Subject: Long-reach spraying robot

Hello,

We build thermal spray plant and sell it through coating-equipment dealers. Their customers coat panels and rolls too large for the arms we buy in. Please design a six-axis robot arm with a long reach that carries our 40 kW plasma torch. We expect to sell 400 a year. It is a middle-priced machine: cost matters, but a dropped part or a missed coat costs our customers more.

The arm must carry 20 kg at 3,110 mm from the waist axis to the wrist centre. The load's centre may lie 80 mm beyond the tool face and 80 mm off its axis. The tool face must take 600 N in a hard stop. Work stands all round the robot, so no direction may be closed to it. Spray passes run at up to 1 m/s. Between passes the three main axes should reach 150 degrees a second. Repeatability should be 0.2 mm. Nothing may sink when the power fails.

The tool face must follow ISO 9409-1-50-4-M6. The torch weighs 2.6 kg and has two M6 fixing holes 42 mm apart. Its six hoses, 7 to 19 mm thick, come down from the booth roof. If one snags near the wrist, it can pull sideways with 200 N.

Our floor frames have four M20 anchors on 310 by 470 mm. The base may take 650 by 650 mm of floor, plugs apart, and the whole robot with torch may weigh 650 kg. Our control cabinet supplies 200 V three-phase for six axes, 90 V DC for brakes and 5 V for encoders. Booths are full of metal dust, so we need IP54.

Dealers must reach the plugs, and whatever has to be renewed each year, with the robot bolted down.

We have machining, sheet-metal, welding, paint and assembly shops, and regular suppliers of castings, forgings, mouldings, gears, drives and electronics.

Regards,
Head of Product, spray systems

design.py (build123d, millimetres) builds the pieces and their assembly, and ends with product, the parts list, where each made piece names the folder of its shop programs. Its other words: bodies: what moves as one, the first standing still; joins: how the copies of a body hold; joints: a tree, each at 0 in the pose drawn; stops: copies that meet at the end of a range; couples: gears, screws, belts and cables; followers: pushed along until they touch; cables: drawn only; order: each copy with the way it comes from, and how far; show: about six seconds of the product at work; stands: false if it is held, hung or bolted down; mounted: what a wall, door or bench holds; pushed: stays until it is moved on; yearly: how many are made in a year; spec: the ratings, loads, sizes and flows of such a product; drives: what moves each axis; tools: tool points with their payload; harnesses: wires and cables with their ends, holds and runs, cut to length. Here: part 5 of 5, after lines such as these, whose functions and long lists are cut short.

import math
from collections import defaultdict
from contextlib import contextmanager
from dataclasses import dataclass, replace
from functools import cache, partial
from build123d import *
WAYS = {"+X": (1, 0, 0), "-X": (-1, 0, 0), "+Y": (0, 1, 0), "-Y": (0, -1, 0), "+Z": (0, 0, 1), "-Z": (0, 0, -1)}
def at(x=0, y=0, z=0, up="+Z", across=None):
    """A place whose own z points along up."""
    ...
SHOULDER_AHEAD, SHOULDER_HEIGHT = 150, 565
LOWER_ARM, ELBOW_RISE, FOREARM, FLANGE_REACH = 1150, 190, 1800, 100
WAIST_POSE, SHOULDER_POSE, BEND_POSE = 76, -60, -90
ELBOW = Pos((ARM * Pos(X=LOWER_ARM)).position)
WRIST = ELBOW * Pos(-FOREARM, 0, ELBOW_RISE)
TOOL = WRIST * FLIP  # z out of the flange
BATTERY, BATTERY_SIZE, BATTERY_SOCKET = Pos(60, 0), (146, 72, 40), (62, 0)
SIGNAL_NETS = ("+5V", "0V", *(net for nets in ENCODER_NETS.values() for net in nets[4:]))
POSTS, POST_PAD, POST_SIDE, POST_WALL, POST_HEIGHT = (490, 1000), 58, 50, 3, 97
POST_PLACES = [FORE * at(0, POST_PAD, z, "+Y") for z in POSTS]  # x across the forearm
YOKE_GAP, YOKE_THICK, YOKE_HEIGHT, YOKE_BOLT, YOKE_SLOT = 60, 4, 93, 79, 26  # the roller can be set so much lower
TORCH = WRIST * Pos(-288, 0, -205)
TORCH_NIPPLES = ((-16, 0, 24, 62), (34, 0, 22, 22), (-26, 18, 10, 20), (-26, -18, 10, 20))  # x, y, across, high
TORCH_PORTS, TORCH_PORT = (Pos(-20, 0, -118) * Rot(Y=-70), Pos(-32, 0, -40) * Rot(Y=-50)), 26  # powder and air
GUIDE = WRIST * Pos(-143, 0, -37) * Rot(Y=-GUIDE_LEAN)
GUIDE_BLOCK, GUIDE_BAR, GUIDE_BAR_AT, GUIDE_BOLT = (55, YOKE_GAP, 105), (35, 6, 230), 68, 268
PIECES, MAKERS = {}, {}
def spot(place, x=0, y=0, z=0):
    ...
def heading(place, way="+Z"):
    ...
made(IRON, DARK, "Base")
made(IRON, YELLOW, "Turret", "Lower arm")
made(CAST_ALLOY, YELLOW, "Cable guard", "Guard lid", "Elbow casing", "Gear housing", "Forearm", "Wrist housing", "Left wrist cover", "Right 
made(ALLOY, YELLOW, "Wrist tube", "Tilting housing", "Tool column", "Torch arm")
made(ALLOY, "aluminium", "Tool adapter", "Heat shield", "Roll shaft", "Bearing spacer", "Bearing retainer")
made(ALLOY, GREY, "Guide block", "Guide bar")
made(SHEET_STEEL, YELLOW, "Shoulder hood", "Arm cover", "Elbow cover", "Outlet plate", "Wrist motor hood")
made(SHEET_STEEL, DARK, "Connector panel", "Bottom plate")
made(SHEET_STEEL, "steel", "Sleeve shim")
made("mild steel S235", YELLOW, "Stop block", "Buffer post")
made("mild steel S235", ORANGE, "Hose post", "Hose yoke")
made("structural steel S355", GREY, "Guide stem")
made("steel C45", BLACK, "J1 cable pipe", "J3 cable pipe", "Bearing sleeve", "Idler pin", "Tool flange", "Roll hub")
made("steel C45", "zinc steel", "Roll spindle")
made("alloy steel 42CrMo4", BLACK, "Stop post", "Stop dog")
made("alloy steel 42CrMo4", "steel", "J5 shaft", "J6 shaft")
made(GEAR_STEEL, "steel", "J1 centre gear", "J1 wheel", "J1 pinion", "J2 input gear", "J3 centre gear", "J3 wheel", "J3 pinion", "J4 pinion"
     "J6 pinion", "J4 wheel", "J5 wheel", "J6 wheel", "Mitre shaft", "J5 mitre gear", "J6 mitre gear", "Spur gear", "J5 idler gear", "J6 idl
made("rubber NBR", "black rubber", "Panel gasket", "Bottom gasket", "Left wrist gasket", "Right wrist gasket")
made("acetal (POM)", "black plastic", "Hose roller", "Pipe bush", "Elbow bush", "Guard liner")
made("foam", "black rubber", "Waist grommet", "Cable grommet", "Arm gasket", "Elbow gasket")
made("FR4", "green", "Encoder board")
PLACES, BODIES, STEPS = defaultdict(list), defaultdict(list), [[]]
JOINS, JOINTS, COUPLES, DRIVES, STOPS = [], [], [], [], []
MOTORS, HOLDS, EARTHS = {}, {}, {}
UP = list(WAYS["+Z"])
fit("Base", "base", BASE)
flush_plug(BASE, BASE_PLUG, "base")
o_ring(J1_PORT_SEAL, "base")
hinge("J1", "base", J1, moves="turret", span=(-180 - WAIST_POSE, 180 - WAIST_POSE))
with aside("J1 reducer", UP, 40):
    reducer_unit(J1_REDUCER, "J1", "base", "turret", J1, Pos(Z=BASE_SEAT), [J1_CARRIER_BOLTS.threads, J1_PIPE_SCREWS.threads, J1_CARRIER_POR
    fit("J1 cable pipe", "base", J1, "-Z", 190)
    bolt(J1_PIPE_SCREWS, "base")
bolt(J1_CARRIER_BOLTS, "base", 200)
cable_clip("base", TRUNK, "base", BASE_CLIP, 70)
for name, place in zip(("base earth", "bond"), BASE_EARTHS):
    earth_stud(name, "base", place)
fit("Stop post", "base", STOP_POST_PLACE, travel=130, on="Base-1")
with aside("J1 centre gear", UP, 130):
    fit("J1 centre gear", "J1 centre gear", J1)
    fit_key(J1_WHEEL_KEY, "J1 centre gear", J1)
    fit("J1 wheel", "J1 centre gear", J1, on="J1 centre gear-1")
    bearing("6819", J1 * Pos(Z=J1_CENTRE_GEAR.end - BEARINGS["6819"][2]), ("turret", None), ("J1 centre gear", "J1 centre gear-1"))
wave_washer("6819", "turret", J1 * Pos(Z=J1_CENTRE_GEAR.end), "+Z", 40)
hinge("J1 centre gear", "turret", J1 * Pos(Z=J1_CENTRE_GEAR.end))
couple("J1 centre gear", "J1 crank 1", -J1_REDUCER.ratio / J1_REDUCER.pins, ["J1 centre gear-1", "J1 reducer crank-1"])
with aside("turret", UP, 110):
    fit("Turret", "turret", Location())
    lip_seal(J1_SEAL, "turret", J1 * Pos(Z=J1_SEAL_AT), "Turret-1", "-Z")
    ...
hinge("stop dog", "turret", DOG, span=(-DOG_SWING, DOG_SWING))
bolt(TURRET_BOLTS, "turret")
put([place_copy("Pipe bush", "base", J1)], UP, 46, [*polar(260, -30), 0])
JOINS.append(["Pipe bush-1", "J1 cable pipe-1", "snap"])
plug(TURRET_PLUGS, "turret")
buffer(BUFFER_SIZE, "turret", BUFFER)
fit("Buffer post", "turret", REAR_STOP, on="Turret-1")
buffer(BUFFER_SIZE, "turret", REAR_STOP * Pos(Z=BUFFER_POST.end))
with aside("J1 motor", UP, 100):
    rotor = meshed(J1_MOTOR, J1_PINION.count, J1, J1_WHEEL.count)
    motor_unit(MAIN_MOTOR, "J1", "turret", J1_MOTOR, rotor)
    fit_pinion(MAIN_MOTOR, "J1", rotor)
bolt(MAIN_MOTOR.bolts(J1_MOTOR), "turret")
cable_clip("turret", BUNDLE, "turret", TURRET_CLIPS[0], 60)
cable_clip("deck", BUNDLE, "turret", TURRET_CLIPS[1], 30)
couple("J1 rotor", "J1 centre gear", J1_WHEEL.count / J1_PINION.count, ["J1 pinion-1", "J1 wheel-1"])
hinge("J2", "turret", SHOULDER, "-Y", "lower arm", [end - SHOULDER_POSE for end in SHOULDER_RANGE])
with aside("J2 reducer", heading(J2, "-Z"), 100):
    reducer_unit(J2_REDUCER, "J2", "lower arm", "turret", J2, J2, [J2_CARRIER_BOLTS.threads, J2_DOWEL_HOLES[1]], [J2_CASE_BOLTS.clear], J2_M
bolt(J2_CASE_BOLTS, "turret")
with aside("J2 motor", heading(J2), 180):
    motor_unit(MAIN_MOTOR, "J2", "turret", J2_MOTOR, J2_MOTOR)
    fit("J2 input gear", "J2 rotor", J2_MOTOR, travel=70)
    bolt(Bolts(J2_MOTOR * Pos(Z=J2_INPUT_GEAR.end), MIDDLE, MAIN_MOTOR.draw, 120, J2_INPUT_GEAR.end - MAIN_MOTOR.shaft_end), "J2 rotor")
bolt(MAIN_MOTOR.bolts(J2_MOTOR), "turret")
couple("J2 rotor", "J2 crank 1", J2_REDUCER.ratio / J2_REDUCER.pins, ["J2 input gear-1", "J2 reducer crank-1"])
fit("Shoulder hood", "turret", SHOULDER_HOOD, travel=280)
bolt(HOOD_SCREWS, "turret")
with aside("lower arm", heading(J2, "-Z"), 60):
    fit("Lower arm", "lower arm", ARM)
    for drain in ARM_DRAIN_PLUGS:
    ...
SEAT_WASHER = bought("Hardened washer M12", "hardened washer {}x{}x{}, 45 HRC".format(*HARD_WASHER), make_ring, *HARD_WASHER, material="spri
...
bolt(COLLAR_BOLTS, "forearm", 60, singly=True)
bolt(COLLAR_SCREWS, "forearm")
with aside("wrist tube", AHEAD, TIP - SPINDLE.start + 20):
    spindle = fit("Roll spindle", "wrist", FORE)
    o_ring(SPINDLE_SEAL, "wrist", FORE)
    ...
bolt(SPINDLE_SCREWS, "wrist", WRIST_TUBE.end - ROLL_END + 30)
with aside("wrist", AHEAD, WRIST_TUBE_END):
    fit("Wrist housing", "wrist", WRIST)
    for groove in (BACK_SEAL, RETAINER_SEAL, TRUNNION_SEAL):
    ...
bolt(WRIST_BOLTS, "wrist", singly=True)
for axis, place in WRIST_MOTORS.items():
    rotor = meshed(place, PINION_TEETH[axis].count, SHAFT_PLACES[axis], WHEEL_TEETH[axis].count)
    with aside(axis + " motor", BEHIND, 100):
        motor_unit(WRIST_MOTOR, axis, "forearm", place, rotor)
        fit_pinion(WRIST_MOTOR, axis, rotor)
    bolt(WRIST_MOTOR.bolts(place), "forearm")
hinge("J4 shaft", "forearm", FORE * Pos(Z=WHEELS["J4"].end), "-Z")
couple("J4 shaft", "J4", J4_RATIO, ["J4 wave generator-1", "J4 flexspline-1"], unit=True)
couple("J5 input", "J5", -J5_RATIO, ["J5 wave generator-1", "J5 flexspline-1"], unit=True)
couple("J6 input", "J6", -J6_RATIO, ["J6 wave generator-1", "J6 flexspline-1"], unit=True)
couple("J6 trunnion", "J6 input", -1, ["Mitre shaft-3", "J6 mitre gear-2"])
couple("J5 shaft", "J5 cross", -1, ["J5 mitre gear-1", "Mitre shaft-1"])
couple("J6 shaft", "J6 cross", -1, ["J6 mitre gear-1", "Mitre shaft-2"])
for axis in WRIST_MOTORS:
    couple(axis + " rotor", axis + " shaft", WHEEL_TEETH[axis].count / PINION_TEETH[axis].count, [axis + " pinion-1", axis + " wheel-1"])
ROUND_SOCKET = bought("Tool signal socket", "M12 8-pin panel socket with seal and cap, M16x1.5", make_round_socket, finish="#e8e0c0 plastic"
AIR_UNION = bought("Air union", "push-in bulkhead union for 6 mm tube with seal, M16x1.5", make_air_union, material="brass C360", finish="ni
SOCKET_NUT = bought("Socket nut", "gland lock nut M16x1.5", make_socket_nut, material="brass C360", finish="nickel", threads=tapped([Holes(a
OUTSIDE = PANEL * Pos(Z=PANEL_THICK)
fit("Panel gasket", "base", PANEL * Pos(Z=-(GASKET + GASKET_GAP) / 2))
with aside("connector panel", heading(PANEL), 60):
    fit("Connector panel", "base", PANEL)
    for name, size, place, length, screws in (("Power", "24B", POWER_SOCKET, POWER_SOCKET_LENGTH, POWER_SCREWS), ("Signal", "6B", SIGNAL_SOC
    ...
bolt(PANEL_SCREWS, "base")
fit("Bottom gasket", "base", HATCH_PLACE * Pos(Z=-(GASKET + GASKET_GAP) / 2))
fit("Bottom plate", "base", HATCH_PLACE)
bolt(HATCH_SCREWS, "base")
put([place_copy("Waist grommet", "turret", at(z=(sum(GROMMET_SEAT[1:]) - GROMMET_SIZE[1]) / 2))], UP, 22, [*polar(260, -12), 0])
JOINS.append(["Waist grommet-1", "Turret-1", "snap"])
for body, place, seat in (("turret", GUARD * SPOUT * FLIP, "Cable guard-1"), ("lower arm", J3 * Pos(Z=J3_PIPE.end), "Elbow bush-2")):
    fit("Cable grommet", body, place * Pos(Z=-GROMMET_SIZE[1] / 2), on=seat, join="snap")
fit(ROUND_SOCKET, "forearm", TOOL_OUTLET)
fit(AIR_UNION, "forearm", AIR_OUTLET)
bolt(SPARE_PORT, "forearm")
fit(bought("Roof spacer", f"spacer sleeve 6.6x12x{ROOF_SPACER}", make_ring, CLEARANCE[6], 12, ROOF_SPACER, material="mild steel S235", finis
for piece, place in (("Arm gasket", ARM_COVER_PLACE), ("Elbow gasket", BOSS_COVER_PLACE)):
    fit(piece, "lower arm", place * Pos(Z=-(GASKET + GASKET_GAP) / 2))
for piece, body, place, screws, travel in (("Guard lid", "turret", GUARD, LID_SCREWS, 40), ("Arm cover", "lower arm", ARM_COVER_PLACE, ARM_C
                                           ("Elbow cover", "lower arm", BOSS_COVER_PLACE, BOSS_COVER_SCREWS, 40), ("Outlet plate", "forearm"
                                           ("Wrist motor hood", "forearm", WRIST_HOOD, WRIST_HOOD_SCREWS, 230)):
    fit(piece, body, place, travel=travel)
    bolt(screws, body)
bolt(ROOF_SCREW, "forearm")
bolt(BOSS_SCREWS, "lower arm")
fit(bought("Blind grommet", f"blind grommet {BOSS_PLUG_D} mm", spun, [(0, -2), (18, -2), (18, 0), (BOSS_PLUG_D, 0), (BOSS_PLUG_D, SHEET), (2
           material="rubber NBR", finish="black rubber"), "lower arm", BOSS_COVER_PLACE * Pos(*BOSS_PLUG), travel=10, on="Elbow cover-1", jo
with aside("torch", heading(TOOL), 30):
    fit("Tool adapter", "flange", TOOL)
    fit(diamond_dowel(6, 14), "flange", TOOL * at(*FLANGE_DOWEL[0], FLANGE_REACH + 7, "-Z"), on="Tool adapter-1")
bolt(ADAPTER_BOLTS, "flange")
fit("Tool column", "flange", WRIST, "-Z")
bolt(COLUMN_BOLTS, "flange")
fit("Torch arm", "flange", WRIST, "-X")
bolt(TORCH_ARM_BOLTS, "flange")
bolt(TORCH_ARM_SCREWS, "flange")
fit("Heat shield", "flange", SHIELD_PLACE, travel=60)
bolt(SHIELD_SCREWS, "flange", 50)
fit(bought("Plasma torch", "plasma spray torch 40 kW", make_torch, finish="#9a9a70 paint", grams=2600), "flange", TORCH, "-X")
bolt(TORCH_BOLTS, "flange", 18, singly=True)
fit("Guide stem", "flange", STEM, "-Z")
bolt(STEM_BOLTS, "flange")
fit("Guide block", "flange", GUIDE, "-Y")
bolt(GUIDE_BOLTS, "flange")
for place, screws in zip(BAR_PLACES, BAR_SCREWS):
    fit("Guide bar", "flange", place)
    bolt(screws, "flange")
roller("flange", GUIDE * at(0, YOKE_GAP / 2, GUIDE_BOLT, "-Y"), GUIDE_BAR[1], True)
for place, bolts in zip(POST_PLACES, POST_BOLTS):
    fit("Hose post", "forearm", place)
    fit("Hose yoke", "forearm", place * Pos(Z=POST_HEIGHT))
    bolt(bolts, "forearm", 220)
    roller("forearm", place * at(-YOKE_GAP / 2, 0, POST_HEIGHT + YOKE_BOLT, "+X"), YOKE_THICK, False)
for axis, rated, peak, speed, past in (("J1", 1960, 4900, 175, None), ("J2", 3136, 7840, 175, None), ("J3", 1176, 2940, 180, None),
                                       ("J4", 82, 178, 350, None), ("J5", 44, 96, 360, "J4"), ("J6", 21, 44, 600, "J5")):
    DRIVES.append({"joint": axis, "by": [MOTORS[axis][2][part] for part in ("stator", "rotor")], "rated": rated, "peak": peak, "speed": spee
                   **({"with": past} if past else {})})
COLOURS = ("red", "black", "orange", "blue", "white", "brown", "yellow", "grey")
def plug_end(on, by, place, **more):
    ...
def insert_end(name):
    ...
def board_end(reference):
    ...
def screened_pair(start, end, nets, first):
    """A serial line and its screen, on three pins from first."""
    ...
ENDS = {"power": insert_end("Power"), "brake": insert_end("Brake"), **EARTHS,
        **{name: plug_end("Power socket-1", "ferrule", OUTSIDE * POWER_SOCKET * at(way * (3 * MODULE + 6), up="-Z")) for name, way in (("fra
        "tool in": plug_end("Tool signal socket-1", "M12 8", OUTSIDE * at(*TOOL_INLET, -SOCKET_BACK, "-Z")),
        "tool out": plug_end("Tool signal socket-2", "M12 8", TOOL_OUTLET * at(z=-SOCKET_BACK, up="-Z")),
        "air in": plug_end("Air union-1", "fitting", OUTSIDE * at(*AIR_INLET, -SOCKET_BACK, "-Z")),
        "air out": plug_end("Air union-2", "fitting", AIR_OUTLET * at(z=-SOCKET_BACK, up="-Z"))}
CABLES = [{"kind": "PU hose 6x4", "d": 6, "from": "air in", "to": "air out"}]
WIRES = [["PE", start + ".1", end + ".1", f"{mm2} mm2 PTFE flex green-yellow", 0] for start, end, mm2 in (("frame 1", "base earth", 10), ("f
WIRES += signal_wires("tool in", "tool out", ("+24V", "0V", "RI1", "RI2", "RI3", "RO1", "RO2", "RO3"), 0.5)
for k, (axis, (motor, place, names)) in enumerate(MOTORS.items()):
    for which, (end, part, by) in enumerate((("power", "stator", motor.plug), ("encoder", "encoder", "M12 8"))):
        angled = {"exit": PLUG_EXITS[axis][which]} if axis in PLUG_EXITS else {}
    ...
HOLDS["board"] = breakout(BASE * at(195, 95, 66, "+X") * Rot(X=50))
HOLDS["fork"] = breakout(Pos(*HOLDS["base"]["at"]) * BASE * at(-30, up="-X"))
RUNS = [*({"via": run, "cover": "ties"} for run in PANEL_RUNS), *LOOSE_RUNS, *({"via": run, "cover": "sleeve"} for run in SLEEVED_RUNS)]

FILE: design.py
# The harness is clamped untwisted with J1, J2 and J3 at mid-travel. The clips are closed as it is laid, though the order screws them on with their castings
HARNESSES = [{"name": "Arm harness", "after": "Panel gasket-1", "ends": ENDS, "holds": HOLDS, "runs": RUNS, "cables": CABLES, "wires": WIRES},
             {"name": "Signal lead", "after": EARTHS["earth"]["on"], "ends": {"socket": insert_end("Signal"), "board": board_end("J7")}, "runs": [["socket", 130, "board"]],
              "wires": [[net, f"socket.{pin}", f"board.{pin}", "AWG24 " + colour, 1] for pin, (net, colour) in enumerate(zip(SIGNAL_NETS[:2], COLOURS), 1)],
              "cables": [screened_pair("socket", "board", SIGNAL_NETS, first) for first in range(3, len(SIGNAL_NETS), 3)]},
             {"name": "Battery lead", "after": EARTHS["earth"]["on"], "runs": [{"via": ["box", 60, "board"], "cover": "twisted"}],
              "ends": {"box": plug_end("Battery box-1", "JST XH 2", OUTSIDE * BATTERY * at(*BATTERY_SOCKET, -6, "-Z"), row=UP), "board": board_end("J8")},
              "wires": [["+6V", "box.1", "board.1", "AWG24 red", 0.01], ["0V", "box.2", "board.2", "AWG24 black", 0.01]]}]

# ================================================================ the torch's hoses



def hose(d, finish, lane, layer, sag, tail, mouth, tapes=((), ())):
    """From the booth's roof through both yokes, in a loop beside the wrist, through the guide and by way of tail to the torch."""
    x, z = WRIST.position.X, WRIST.position.Z
    height, along = POST_HEIGHT + YOKE_THICK + 11 + 20 * layer, list(WAYS["-X"])
    guide = GUIDE * Pos(0, lane, GUIDE_BLOCK[2] + 62 + 24 * layer)
    through = [["forearm", spot(ELBOW, -45 - 20 * layer, lane, 860), [0.3, 0, -1]], ["forearm", spot(ELBOW, 22 - 22 * layer, lane, 660), [-0.1, 0, -1]],
               ["forearm", spot(ELBOW, -110 - 14 * layer, lane, 432 + 16 * layer), [-1, 0, -0.8]],
               *(["forearm", spot(place, -lane, 0, height), along] for place in POST_PLACES),
               ["forearm", [x + 660, lane - 8, z + 140 + 18 * layer], [-1, 0, -0.3]], *tapes[0],
               ["forearm", [x + 330, lane - 14 if sag > 80 else -90 + lane / 3, z + sag], along],
               ["wrist", [x + 130, lane if sag > 80 else -92 + lane / 4, z + 75 + 0.6 * sag], [-1, 0.1, 0.55 - sag / 250]], *tapes[1],
               ["flange", spot(guide), along], *(["flange", spot(WRIST, u, lane, v), way] for u, v, way in tail), ["flange", spot(mouth), heading(mouth, "-Z")]]
    return {"d": d, "finish": finish, "through": through}


NIPPLES = [TORCH * Pos(x, y, high) for x, y, _, high in TORCH_NIPPLES]
PORTS = [TORCH * place * Pos(Z=TORCH_PORT) for place in TORCH_PORTS]
RED_HOSE, BLACK_HOSE = "#7a2418 rubber", "black rubber"
TAPES = [[[body, spot(WRIST, *end), [b - a for a, b in zip(*ends)]] for end in ends]
         for body, ends in (("forearm", ((614, -34, 121), (570, -42, 98))), ("wrist", ((84, -88, 66), (32, -74, 104))))]
HOSES = [hose(19, RED_HOSE, -19, 0, -81, [(-256, 40, [0, 0, -1])], NIPPLES[1], TAPES),
         hose(19, BLACK_HOSE, 0, 1, -15, [(-292, 80, [-0.3, 0, -1])], NIPPLES[0]),
         hose(12, BLACK_HOSE, -19, 1, 45, [(-325, 90, [-0.5, 0, -1]), (-342, -60, [0.1, 0, -1])], NIPPLES[3]),
         hose(12, BLACK_HOSE, 19, 2, 122, [(-320, 115, [-0.6, 0, -1]), (-350, -40, [0.1, 0, -1])], NIPPLES[2]),
         hose(7, BLACK_HOSE, 19, 0, 92, [(-350, 60, [-1, 0, -0.7]), (-457, -67, [0, 0, -1])], PORTS[0]),
         hose(7, BLACK_HOSE, -19, 2, 15, [(-330, 50, [-0.7, 0, -1]), (-405, -90, [0, 0, -1])], PORTS[1])]
# Two thin lines from the roof are tied to the rear yoke
HOSES += [{"d": 7, "finish": BLACK_HOSE, "through": [["forearm", spot(ELBOW, top, lane, 850), [-0.1, 0, -1]], ["forearm", spot(ELBOW, top + 62, lane, 560), [0.7, 0, -1]],
                                                    ["forearm", spot(POST_PLACES[0], -lane, 0, POST_HEIGHT + YOKE_THICK + 46), [1, 0, -0.1]]]}
          for top, lane in ((-752, -5), (-694, 5))]
# Two wraps of tape guard the red hose where it chafes, and the tail of a strap hangs from the front yoke
HOSES += [{"d": 23, "finish": "#e8e0c0 plastic", "through": tape} for tape in TAPES]
HOSES += [{"d": 12, "finish": BLACK_HOSE, "through": [["forearm", spot(POST_PLACES[1], *end), [0, -0.2, -1]] for end in ((30, -32, 120), (60, -46, -28))]}]



def over(ahead, across, rise=0):
    """Joint angles that keep the torch plumb and parallel, with the wrist so far ahead of, beside and above its place."""
    x, y = ahead - WRIST.position.X, across
    reach, height = math.hypot(x, y) - SHOULDER_AHEAD, WRIST.position.Z + rise - SHOULDER_HEIGHT
    span, upper = math.hypot(reach, height), math.hypot(FOREARM, ELBOW_RISE)
    lower = math.atan2(height, reach) + math.acos((LOWER_ARM ** 2 + span ** 2 - upper ** 2) / (2 * LOWER_ARM * span))
    pitch = math.degrees(math.atan2(height - LOWER_ARM * math.sin(lower), reach - LOWER_ARM * math.cos(lower)) - math.atan2(ELBOW_RISE, FOREARM))
    waist, shoulder = -math.degrees(math.atan2(y, x)), 90 - math.degrees(lower) - SHOULDER_POSE
    return {axis: round(angle, 1) for axis, angle in (("J1", waist), ("J2", shoulder), ("J3", shoulder + pitch), ("J4", 0), ("J5", -pitch), ("J6", waist))}


SHOW = [*({"move": over(*place), "seconds": seconds} for place, seconds in (((250, -450, -150), 0.6), ((250, 450, -150), 0.8), ((800, 450, -150), 0.5),
                                                                          ((800, -450, -150), 0.7), ((1600, -450, -150), 0.7), ((1600, 450, -150), 0.6))),
        {"move": {**over(1950, -500, -250), "J4": 50, "J5": 30}, "seconds": 0.8},
        {"move": {"J1": -80, "J2": 60, "J3": 75, "J4": -60, "J5": 60, "J6": -60}, "seconds": 1.1},
        {"move": over(0, 0), "seconds": 1.1}]


def copies(piece):
    shape = MAKERS[piece]()
    return [place * shape for place in PLACES[piece]]


if __name__ == "__main__":
    assembly = Compound(children=[
        *copies("Base"),  # Base
        *copies("Flush plug"),  # Flush plug
        *copies("O-ring 10x2"),  # O-ring 10x2
        *copies("J1 reducer carrier"),  # J1 reducer carrier
        *copies("J1 reducer case"),  # J1 reducer case
        *copies("J1 reducer crank"),  # J1 reducer crank
        *copies("J1 reducer outer ring"),  # J1 reducer outer ring
        *copies("J1 reducer inner ring"),  # J1 reducer inner ring
        *copies("O-ring 292x2"),  # O-ring 292x2
        *copies("O-ring 150x2"),  # O-ring 150x2
        *copies("O-ring 86x2"),  # O-ring 86x2
        *copies("J1 cable pipe"),  # J1 cable pipe
        *copies("Screw M5x16"),  # Screw M5x16
        *copies("Screw M12x45"),  # Screw M12x45
        *copies("Hexagon spacer 70"),  # Hexagon spacer 70
        *copies("Cable clip 23"),  # Cable clip 23
        *copies("Screw M6x10"),  # Screw M6x10
        *copies("Earth lock washer"),  # Earth lock washer
        *copies("Earth stud"),  # Earth stud
        *copies("Stop post"),  # Stop post
        *copies("J1 centre gear"),  # J1 centre gear
        *copies("Key 6x4x20"),  # Key 6x4x20
        *copies("J1 wheel"),  # J1 wheel
        *copies("Bearing 6819 outer"),  # Bearing 6819 outer
        *copies("Bearing 6819 inner"),  # Bearing 6819 inner
        *copies("Wave washer 120"),  # Wave washer 120
        *copies("Turret"),  # Turret
        *copies("Lip seal 80x100x10"),  # Lip seal 80x100x10
        *copies("Dowel 16x32"),  # Dowel 16x32
        *copies("Stop dog"),  # Stop dog
        *copies("Shoulder screw"),  # Shoulder screw
        *copies("Screw M12x90"),  # Screw M12x90
        *copies("Pipe bush"),  # Pipe bush
        *copies("Sealing washer M8"),  # Sealing washer M8
        *copies("Grease plug"),  # Grease plug
        *copies("Buffer 44"),  # Buffer 44
        *copies("Buffer post"),  # Buffer post
        *copies("Main motor stator"),  # Main motor stator
        *copies("Main motor rotor"),  # Main motor rotor
        *copies("Main motor brake"),  # Main motor brake
        *copies("Main motor encoder"),  # Main motor encoder
        *copies("O-ring 117x2"),  # O-ring 117x2
        *copies("Key 10x8x32"),  # Key 10x8x32
        *copies("J1 pinion"),  # J1 pinion
        *copies("Shaft washer 37"),  # Shaft washer 37
        *copies("Screw M12x35"),  # Screw M12x35
        *copies("Hexagon spacer 60"),  # Hexagon spacer 60
        *copies("Cable clip 17"),  # Cable clip 17
        *copies("Hexagon spacer 30"),  # Hexagon spacer 30
        *copies("J2 reducer carrier"),  # J2 reducer carrier
        *copies("J2 reducer case"),  # J2 reducer case
        *copies("J2 reducer crank"),  # J2 reducer crank
        *copies("O-ring 285x2"),  # O-ring 285x2
        *copies("O-ring 232x2"),  # O-ring 232x2
        *copies("J2 input gear"),  # J2 input gear
        *copies("Screw M12x120"),  # Screw M12x120
        *copies("Shoulder hood"),  # Shoulder hood
        *copies("Lower arm"),  # Lower arm
        *copies("Diamond dowel 12x24"),  # Diamond dowel 12x24
        *copies("Shaped O-ring 70x2"),  # Shaped O-ring 70x2
        *copies("Hardened washer M12"),  # Hardened washer M12
        *copies("Screw M12x40"),  # Screw M12x40
        *copies("Coupling spacer"),  # Coupling spacer
        *copies("Screw M6x20"),  # Screw M6x20
        *copies("Cable guard"),  # Cable guard
        *copies("Guard liner"),  # Guard liner
        *copies("Felt ring"),  # Felt ring
        *copies("Screw M8x60"),  # Screw M8x60
        *copies("Diamond dowel 6x14"),  # Diamond dowel 6x14
        *copies("Elbow casing"),  # Elbow casing
        *copies("Wave washer 95"),  # Wave washer 95
        *copies("J3 centre gear"),  # J3 centre gear
        *copies("Key 6x4x14"),  # Key 6x4x14
        *copies("J3 wheel"),  # J3 wheel
        *copies("Bearing 6815 outer"),  # Bearing 6815 outer
        *copies("Bearing 6815 inner"),  # Bearing 6815 inner
        *copies("J3 reducer carrier"),  # J3 reducer carrier
        *copies("J3 reducer case"),  # J3 reducer case
        *copies("J3 reducer crank"),  # J3 reducer crank
        *copies("J3 reducer outer ring"),  # J3 reducer outer ring
        *copies("J3 reducer inner ring"),  # J3 reducer inner ring
        *copies("O-ring 218x2"),  # O-ring 218x2
        *copies("O-ring 110x2"),  # O-ring 110x2
        *copies("O-ring 65x2"),  # O-ring 65x2
        *copies("J3 cable pipe"),  # J3 cable pipe
        *copies("Screw M10x50"),  # Screw M10x50
        *copies("Lip seal 60x75x8"),  # Lip seal 60x75x8
        *copies("Elbow bush"),  # Elbow bush
        *copies("Hexagon spacer 80"),  # Hexagon spacer 80
        *copies("Elbow motor stator"),  # Elbow motor stator
        *copies("Elbow motor rotor"),  # Elbow motor rotor
        *copies("Elbow motor brake"),  # Elbow motor brake
        *copies("Elbow motor encoder"),  # Elbow motor encoder
        *copies("O-ring 113x2"),  # O-ring 113x2
        *copies("Key 8x7x28"),  # Key 8x7x28
        *copies("J3 pinion"),  # J3 pinion
        *copies("Shaft washer 30"),  # Shaft washer 30
        *copies("Screw M10x30"),  # Screw M10x30
        *copies("Screw M8x25"),  # Screw M8x25
        *copies("Dowel 10x50"),  # Dowel 10x50
        *copies("Stop block"),  # Stop block
        *copies("Buffer 28"),  # Buffer 28
        *copies("Dowel 8x18"),  # Dowel 8x18
        *copies("Diamond dowel 8x18"),  # Diamond dowel 8x18
        *copies("Shaped O-ring 213x2"),  # Shaped O-ring 213x2
        *copies("Wave washer 30"),  # Wave washer 30
        *copies("Gear housing"),  # Gear housing
        *copies("Lip seal 35x55x8"),  # Lip seal 35x55x8
        *copies("J4 wheel"),  # J4 wheel
        *copies("Bearing 6007 outer"),  # Bearing 6007 outer
        *copies("Bearing 6007 inner"),  # Bearing 6007 inner
        *copies("Lip seal 25x35x7"),  # Lip seal 25x35x7
        *copies("Bearing 6805 outer"),  # Bearing 6805 outer
        *copies("Bearing 6805 inner"),  # Bearing 6805 inner
        *copies("Bearing 6905 outer"),  # Bearing 6905 outer
        *copies("Bearing 6905 inner"),  # Bearing 6905 inner
        *copies("J5 wheel"),  # J5 wheel
        *copies("Lip seal 17x28x7"),  # Lip seal 17x28x7
        *copies("Bearing 6903 outer"),  # Bearing 6903 outer
        *copies("Bearing 6903 inner"),  # Bearing 6903 inner
        *copies("J6 wheel"),  # J6 wheel
        *copies("Sealing cap"),  # Sealing cap
        *copies("Screw M10x80"),  # Screw M10x80
        *copies("J4 circular spline"),  # J4 circular spline
        *copies("J4 flexspline"),  # J4 flexspline
        *copies("J4 wave generator"),  # J4 wave generator
        *copies("Screw M4x25"),  # Screw M4x25
        *copies("O-ring 115x2"),  # O-ring 115x2
        *copies("Roll shaft"),  # Roll shaft
        *copies("Shaft support 20"),  # Shaft support 20
        *copies("Set screw M5x12"),  # Set screw M5x12
        *copies("Roll hub"),  # Roll hub
        *copies("Screw M5x20"),  # Screw M5x20
        *copies("Forearm"),  # Forearm
        *copies("Screw M6x25"),  # Screw M6x25
        *copies("Roll spindle"),  # Roll spindle
        *copies("O-ring 78x2"),  # O-ring 78x2
        *copies("Wrist tube"),  # Wrist tube
        *copies("Screw M5x30"),  # Screw M5x30
        *copies("Lip seal 75x90x10"),  # Lip seal 75x90x10
        *copies("Bearing 6814 outer"),  # Bearing 6814 outer
        *copies("Bearing 6814 inner"),  # Bearing 6814 inner
        *copies("Bearing spacer"),  # Bearing spacer
        *copies("Wave washer 85"),  # Wave washer 85
        *copies("Bearing 6813 outer"),  # Bearing 6813 outer
        *copies("Bearing 6813 inner"),  # Bearing 6813 inner
        *copies("Circlip 65"),  # Circlip 65
        *copies("Wrist housing"),  # Wrist housing
        *copies("O-ring 93x2"),  # O-ring 93x2
        *copies("O-ring 52x2"),  # O-ring 52x2
        *copies("O-ring 42x2"),  # O-ring 42x2
        *copies("J6 shaft"),  # J6 shaft
        *copies("Key 3x3x14"),  # Key 3x3x14
        *copies("J6 mitre gear"),  # J6 mitre gear
        *copies("Shaft washer 16"),  # Shaft washer 16
        *copies("Screw M4x10"),  # Screw M4x10
        *copies("Shim 20x26x0.5"),  # Shim 20x26x0.5
        *copies("Bearing 16004 outer"),  # Bearing 16004 outer
        *copies("Bearing 16004 inner"),  # Bearing 16004 inner
        *copies("Circlip 20"),  # Circlip 20
        *copies("Circlip 42"),  # Circlip 42
        *copies("J5 shaft"),  # J5 shaft
        *copies("Shaft support 10"),  # Shaft support 10
        *copies("Set screw M3x3"),  # Set screw M3x3
        *copies("Bearing 6204 outer"),  # Bearing 6204 outer
        *copies("Bearing 6204 inner"),  # Bearing 6204 inner
        *copies("Key 5x3x14"),  # Key 5x3x14
        *copies("J5 mitre gear"),  # J5 mitre gear
        *copies("Lip seal 10x18x4"),  # Lip seal 10x18x4
        *copies("Bearing retainer"),  # Bearing retainer
        *copies("Lip seal 20x35x7"),  # Lip seal 20x35x7
        *copies("Screw M4x16"),  # Screw M4x16
        *copies("Tilting housing"),  # Tilting housing
        *copies("Bearing 6808 outer"),  # Bearing 6808 outer
        *copies("Bearing 6808 inner"),  # Bearing 6808 inner
        *copies("Lip seal 40x52x7"),  # Lip seal 40x52x7
        *copies("J5 circular spline"),  # J5 circular spline
        *copies("J5 flexspline"),  # J5 flexspline
        *copies("J5 wave generator"),  # J5 wave generator
        *copies("O-ring 72x2"),  # O-ring 72x2
        *copies("O-ring 48x2"),  # O-ring 48x2
        *copies("Screw M4x8"),  # Screw M4x8
        *copies("Screw M5x12"),  # Screw M5x12
        *copies("Sleeve shim"),  # Sleeve shim
        *copies("Mitre shaft"),  # Mitre shaft
        *copies("Bearing 6901 outer"),  # Bearing 6901 outer
        *copies("Bearing 6901 inner"),  # Bearing 6901 inner
        *copies("Bearing sleeve"),  # Bearing sleeve
        *copies("Button screw M4x10"),  # Button screw M4x10
        *copies("J6 circular spline"),  # J6 circular spline
        *copies("J6 flexspline"),  # J6 flexspline

        *copies("J6 wave generator"),  # J6 wave generator
        *copies("O-ring 54x2"),  # O-ring 54x2
        *copies("Shim 10x14x0.5"),  # Shim 10x14x0.5
        *copies("Screw M4x35"),  # Screw M4x35
        *copies("Key 3x3x8"),  # Key 3x3x8
        *copies("Spur gear"),  # Spur gear
        *copies("Circlip 10"),  # Circlip 10
        *copies("Idler pin"),  # Idler pin
        *copies("J5 idler gear"),  # J5 idler gear
        *copies("Bearing 6000 outer"),  # Bearing 6000 outer
        *copies("Bearing 6000 inner"),  # Bearing 6000 inner
        *copies("J6 idler gear"),  # J6 idler gear
        *copies("Left wrist gasket"),  # Left wrist gasket
        *copies("Left wrist cover"),  # Left wrist cover
        *copies("Painted screw M4x25"),  # Painted screw M4x25
        *copies("Right wrist gasket"),  # Right wrist gasket
        *copies("Right wrist cover"),  # Right wrist cover
        *copies("Tool flange"),  # Tool flange
        *copies("Wrist motor stator"),  # Wrist motor stator
        *copies("Wrist motor rotor"),  # Wrist motor rotor
        *copies("Wrist motor brake"),  # Wrist motor brake
        *copies("Wrist motor encoder"),  # Wrist motor encoder
        *copies("O-ring 73x2"),  # O-ring 73x2
        *copies("Key 5x5x18"),  # Key 5x5x18
        *copies("J4 pinion"),  # J4 pinion
        *copies("Shaft washer 18"),  # Shaft washer 18
        *copies("Screw M6x16"),  # Screw M6x16
        *copies("J5 pinion"),  # J5 pinion
        *copies("J6 pinion"),  # J6 pinion
        *copies("Panel gasket"),  # Panel gasket
        *copies("Connector panel"),  # Connector panel
        *copies("Power socket"),  # Power socket
        *copies("Power insert"),  # Power insert
        *copies("Brake insert"),  # Brake insert
        *copies("Signal socket"),  # Signal socket
        *copies("Signal insert"),  # Signal insert
        *copies("Tool signal socket"),  # Tool signal socket
        *copies("Socket nut"),  # Socket nut
        *copies("Air union"),  # Air union
        *copies("Standoff"),  # Standoff
        *copies("Battery box"),  # Battery box
        *copies("Screw M4x12"),  # Screw M4x12
        *copies("Encoder board"),  # Encoder board
        *copies("Screw M3x6"),  # Screw M3x6
        *copies("Bottom gasket"),  # Bottom gasket
        *copies("Bottom plate"),  # Bottom plate
        *copies("Button screw M5x10"),  # Button screw M5x10
        *copies("Waist grommet"),  # Waist grommet
        *copies("Cable grommet"),  # Cable grommet
        *copies("Screw M12x12"),  # Screw M12x12
        *copies("Roof spacer"),  # Roof spacer
        *copies("Arm gasket"),  # Arm gasket
        *copies("Elbow gasket"),  # Elbow gasket
        *copies("Guard lid"),  # Guard lid
        *copies("Arm cover"),  # Arm cover
        *copies("Button screw M6x10"),  # Button screw M6x10
        *copies("Elbow cover"),  # Elbow cover
        *copies("Outlet plate"),  # Outlet plate
        *copies("Wrist motor hood"),  # Wrist motor hood
        *copies("Button screw M6x20"),  # Button screw M6x20
        *copies("Blind grommet"),  # Blind grommet
        *copies("Tool adapter"),  # Tool adapter
        *copies("Screw M6x30"),  # Screw M6x30
        *copies("Tool column"),  # Tool column
        *copies("Screw M6x40"),  # Screw M6x40
        *copies("Torch arm"),  # Torch arm
        *copies("Button screw M4x8"),  # Button screw M4x8
        *copies("Heat shield"),  # Heat shield
        *copies("Plasma torch"),  # Plasma torch
        *copies("Guide stem"),  # Guide stem
        *copies("Guide block"),  # Guide block
        *copies("Guide bar"),  # Guide bar
        *copies("Button screw M6x16"),  # Button screw M6x16
        *copies("Hose roller"),  # Hose roller
        *copies("Screw M8x90"),  # Screw M8x90
        *copies("Wing nut M8"),  # Wing nut M8
        *copies("Hose post"),  # Hose post
        *copies("Hose yoke"),  # Hose yoke
        *copies("Screw M6x110"),  # Screw M6x110
        *copies("Screw M8x80"),  # Screw M8x80
        *copies("Lock nut M8"),  # Lock nut M8
    ])

product = {
    "name": "Long-reach six-axis robot with plasma spray torch",
    "yearly": 400,
    "pieces": PIECES,
    "bodies": dict(BODIES),
    "joins": JOINS,
    "joints": JOINTS,
    "couples": COUPLES,
    "stops": STOPS,
    "followers": [{"joint": "stop dog", "between": ["Stop dog-1", "Stop post-1"], "pushed": True}],
    "drives": DRIVES,
    "tools": [{"on": "Tool flange-1", "at": spot(TOOL, z=FLANGE_REACH), "payload_kg": 20}],
    "harnesses": HARNESSES,
    "cables": HOSES,
    "order": STEPS[0],
    "show": SHOW,
    "stands": False,
    "mounted": ["Base-1"],
    "spec": {"grams": 554000,  # 540 kg of arm, and an estimated 14 kg of torch, bracket and posts
             "volts": 200, "ip": 54, "mates": [["Tool flange-1", "PCD 50"]],
             "loads": [{"on": "Tool flange-1", "newtons": 600, "way": [0, 0, -1]},  # the payload at 3 g
                       {"on": "Guide bar-1", "newtons": 200, "way": [0, 1, 0]}]},  # a hose that snags; in work the yokes carry the hoses, and their loop to the guide is slack
}
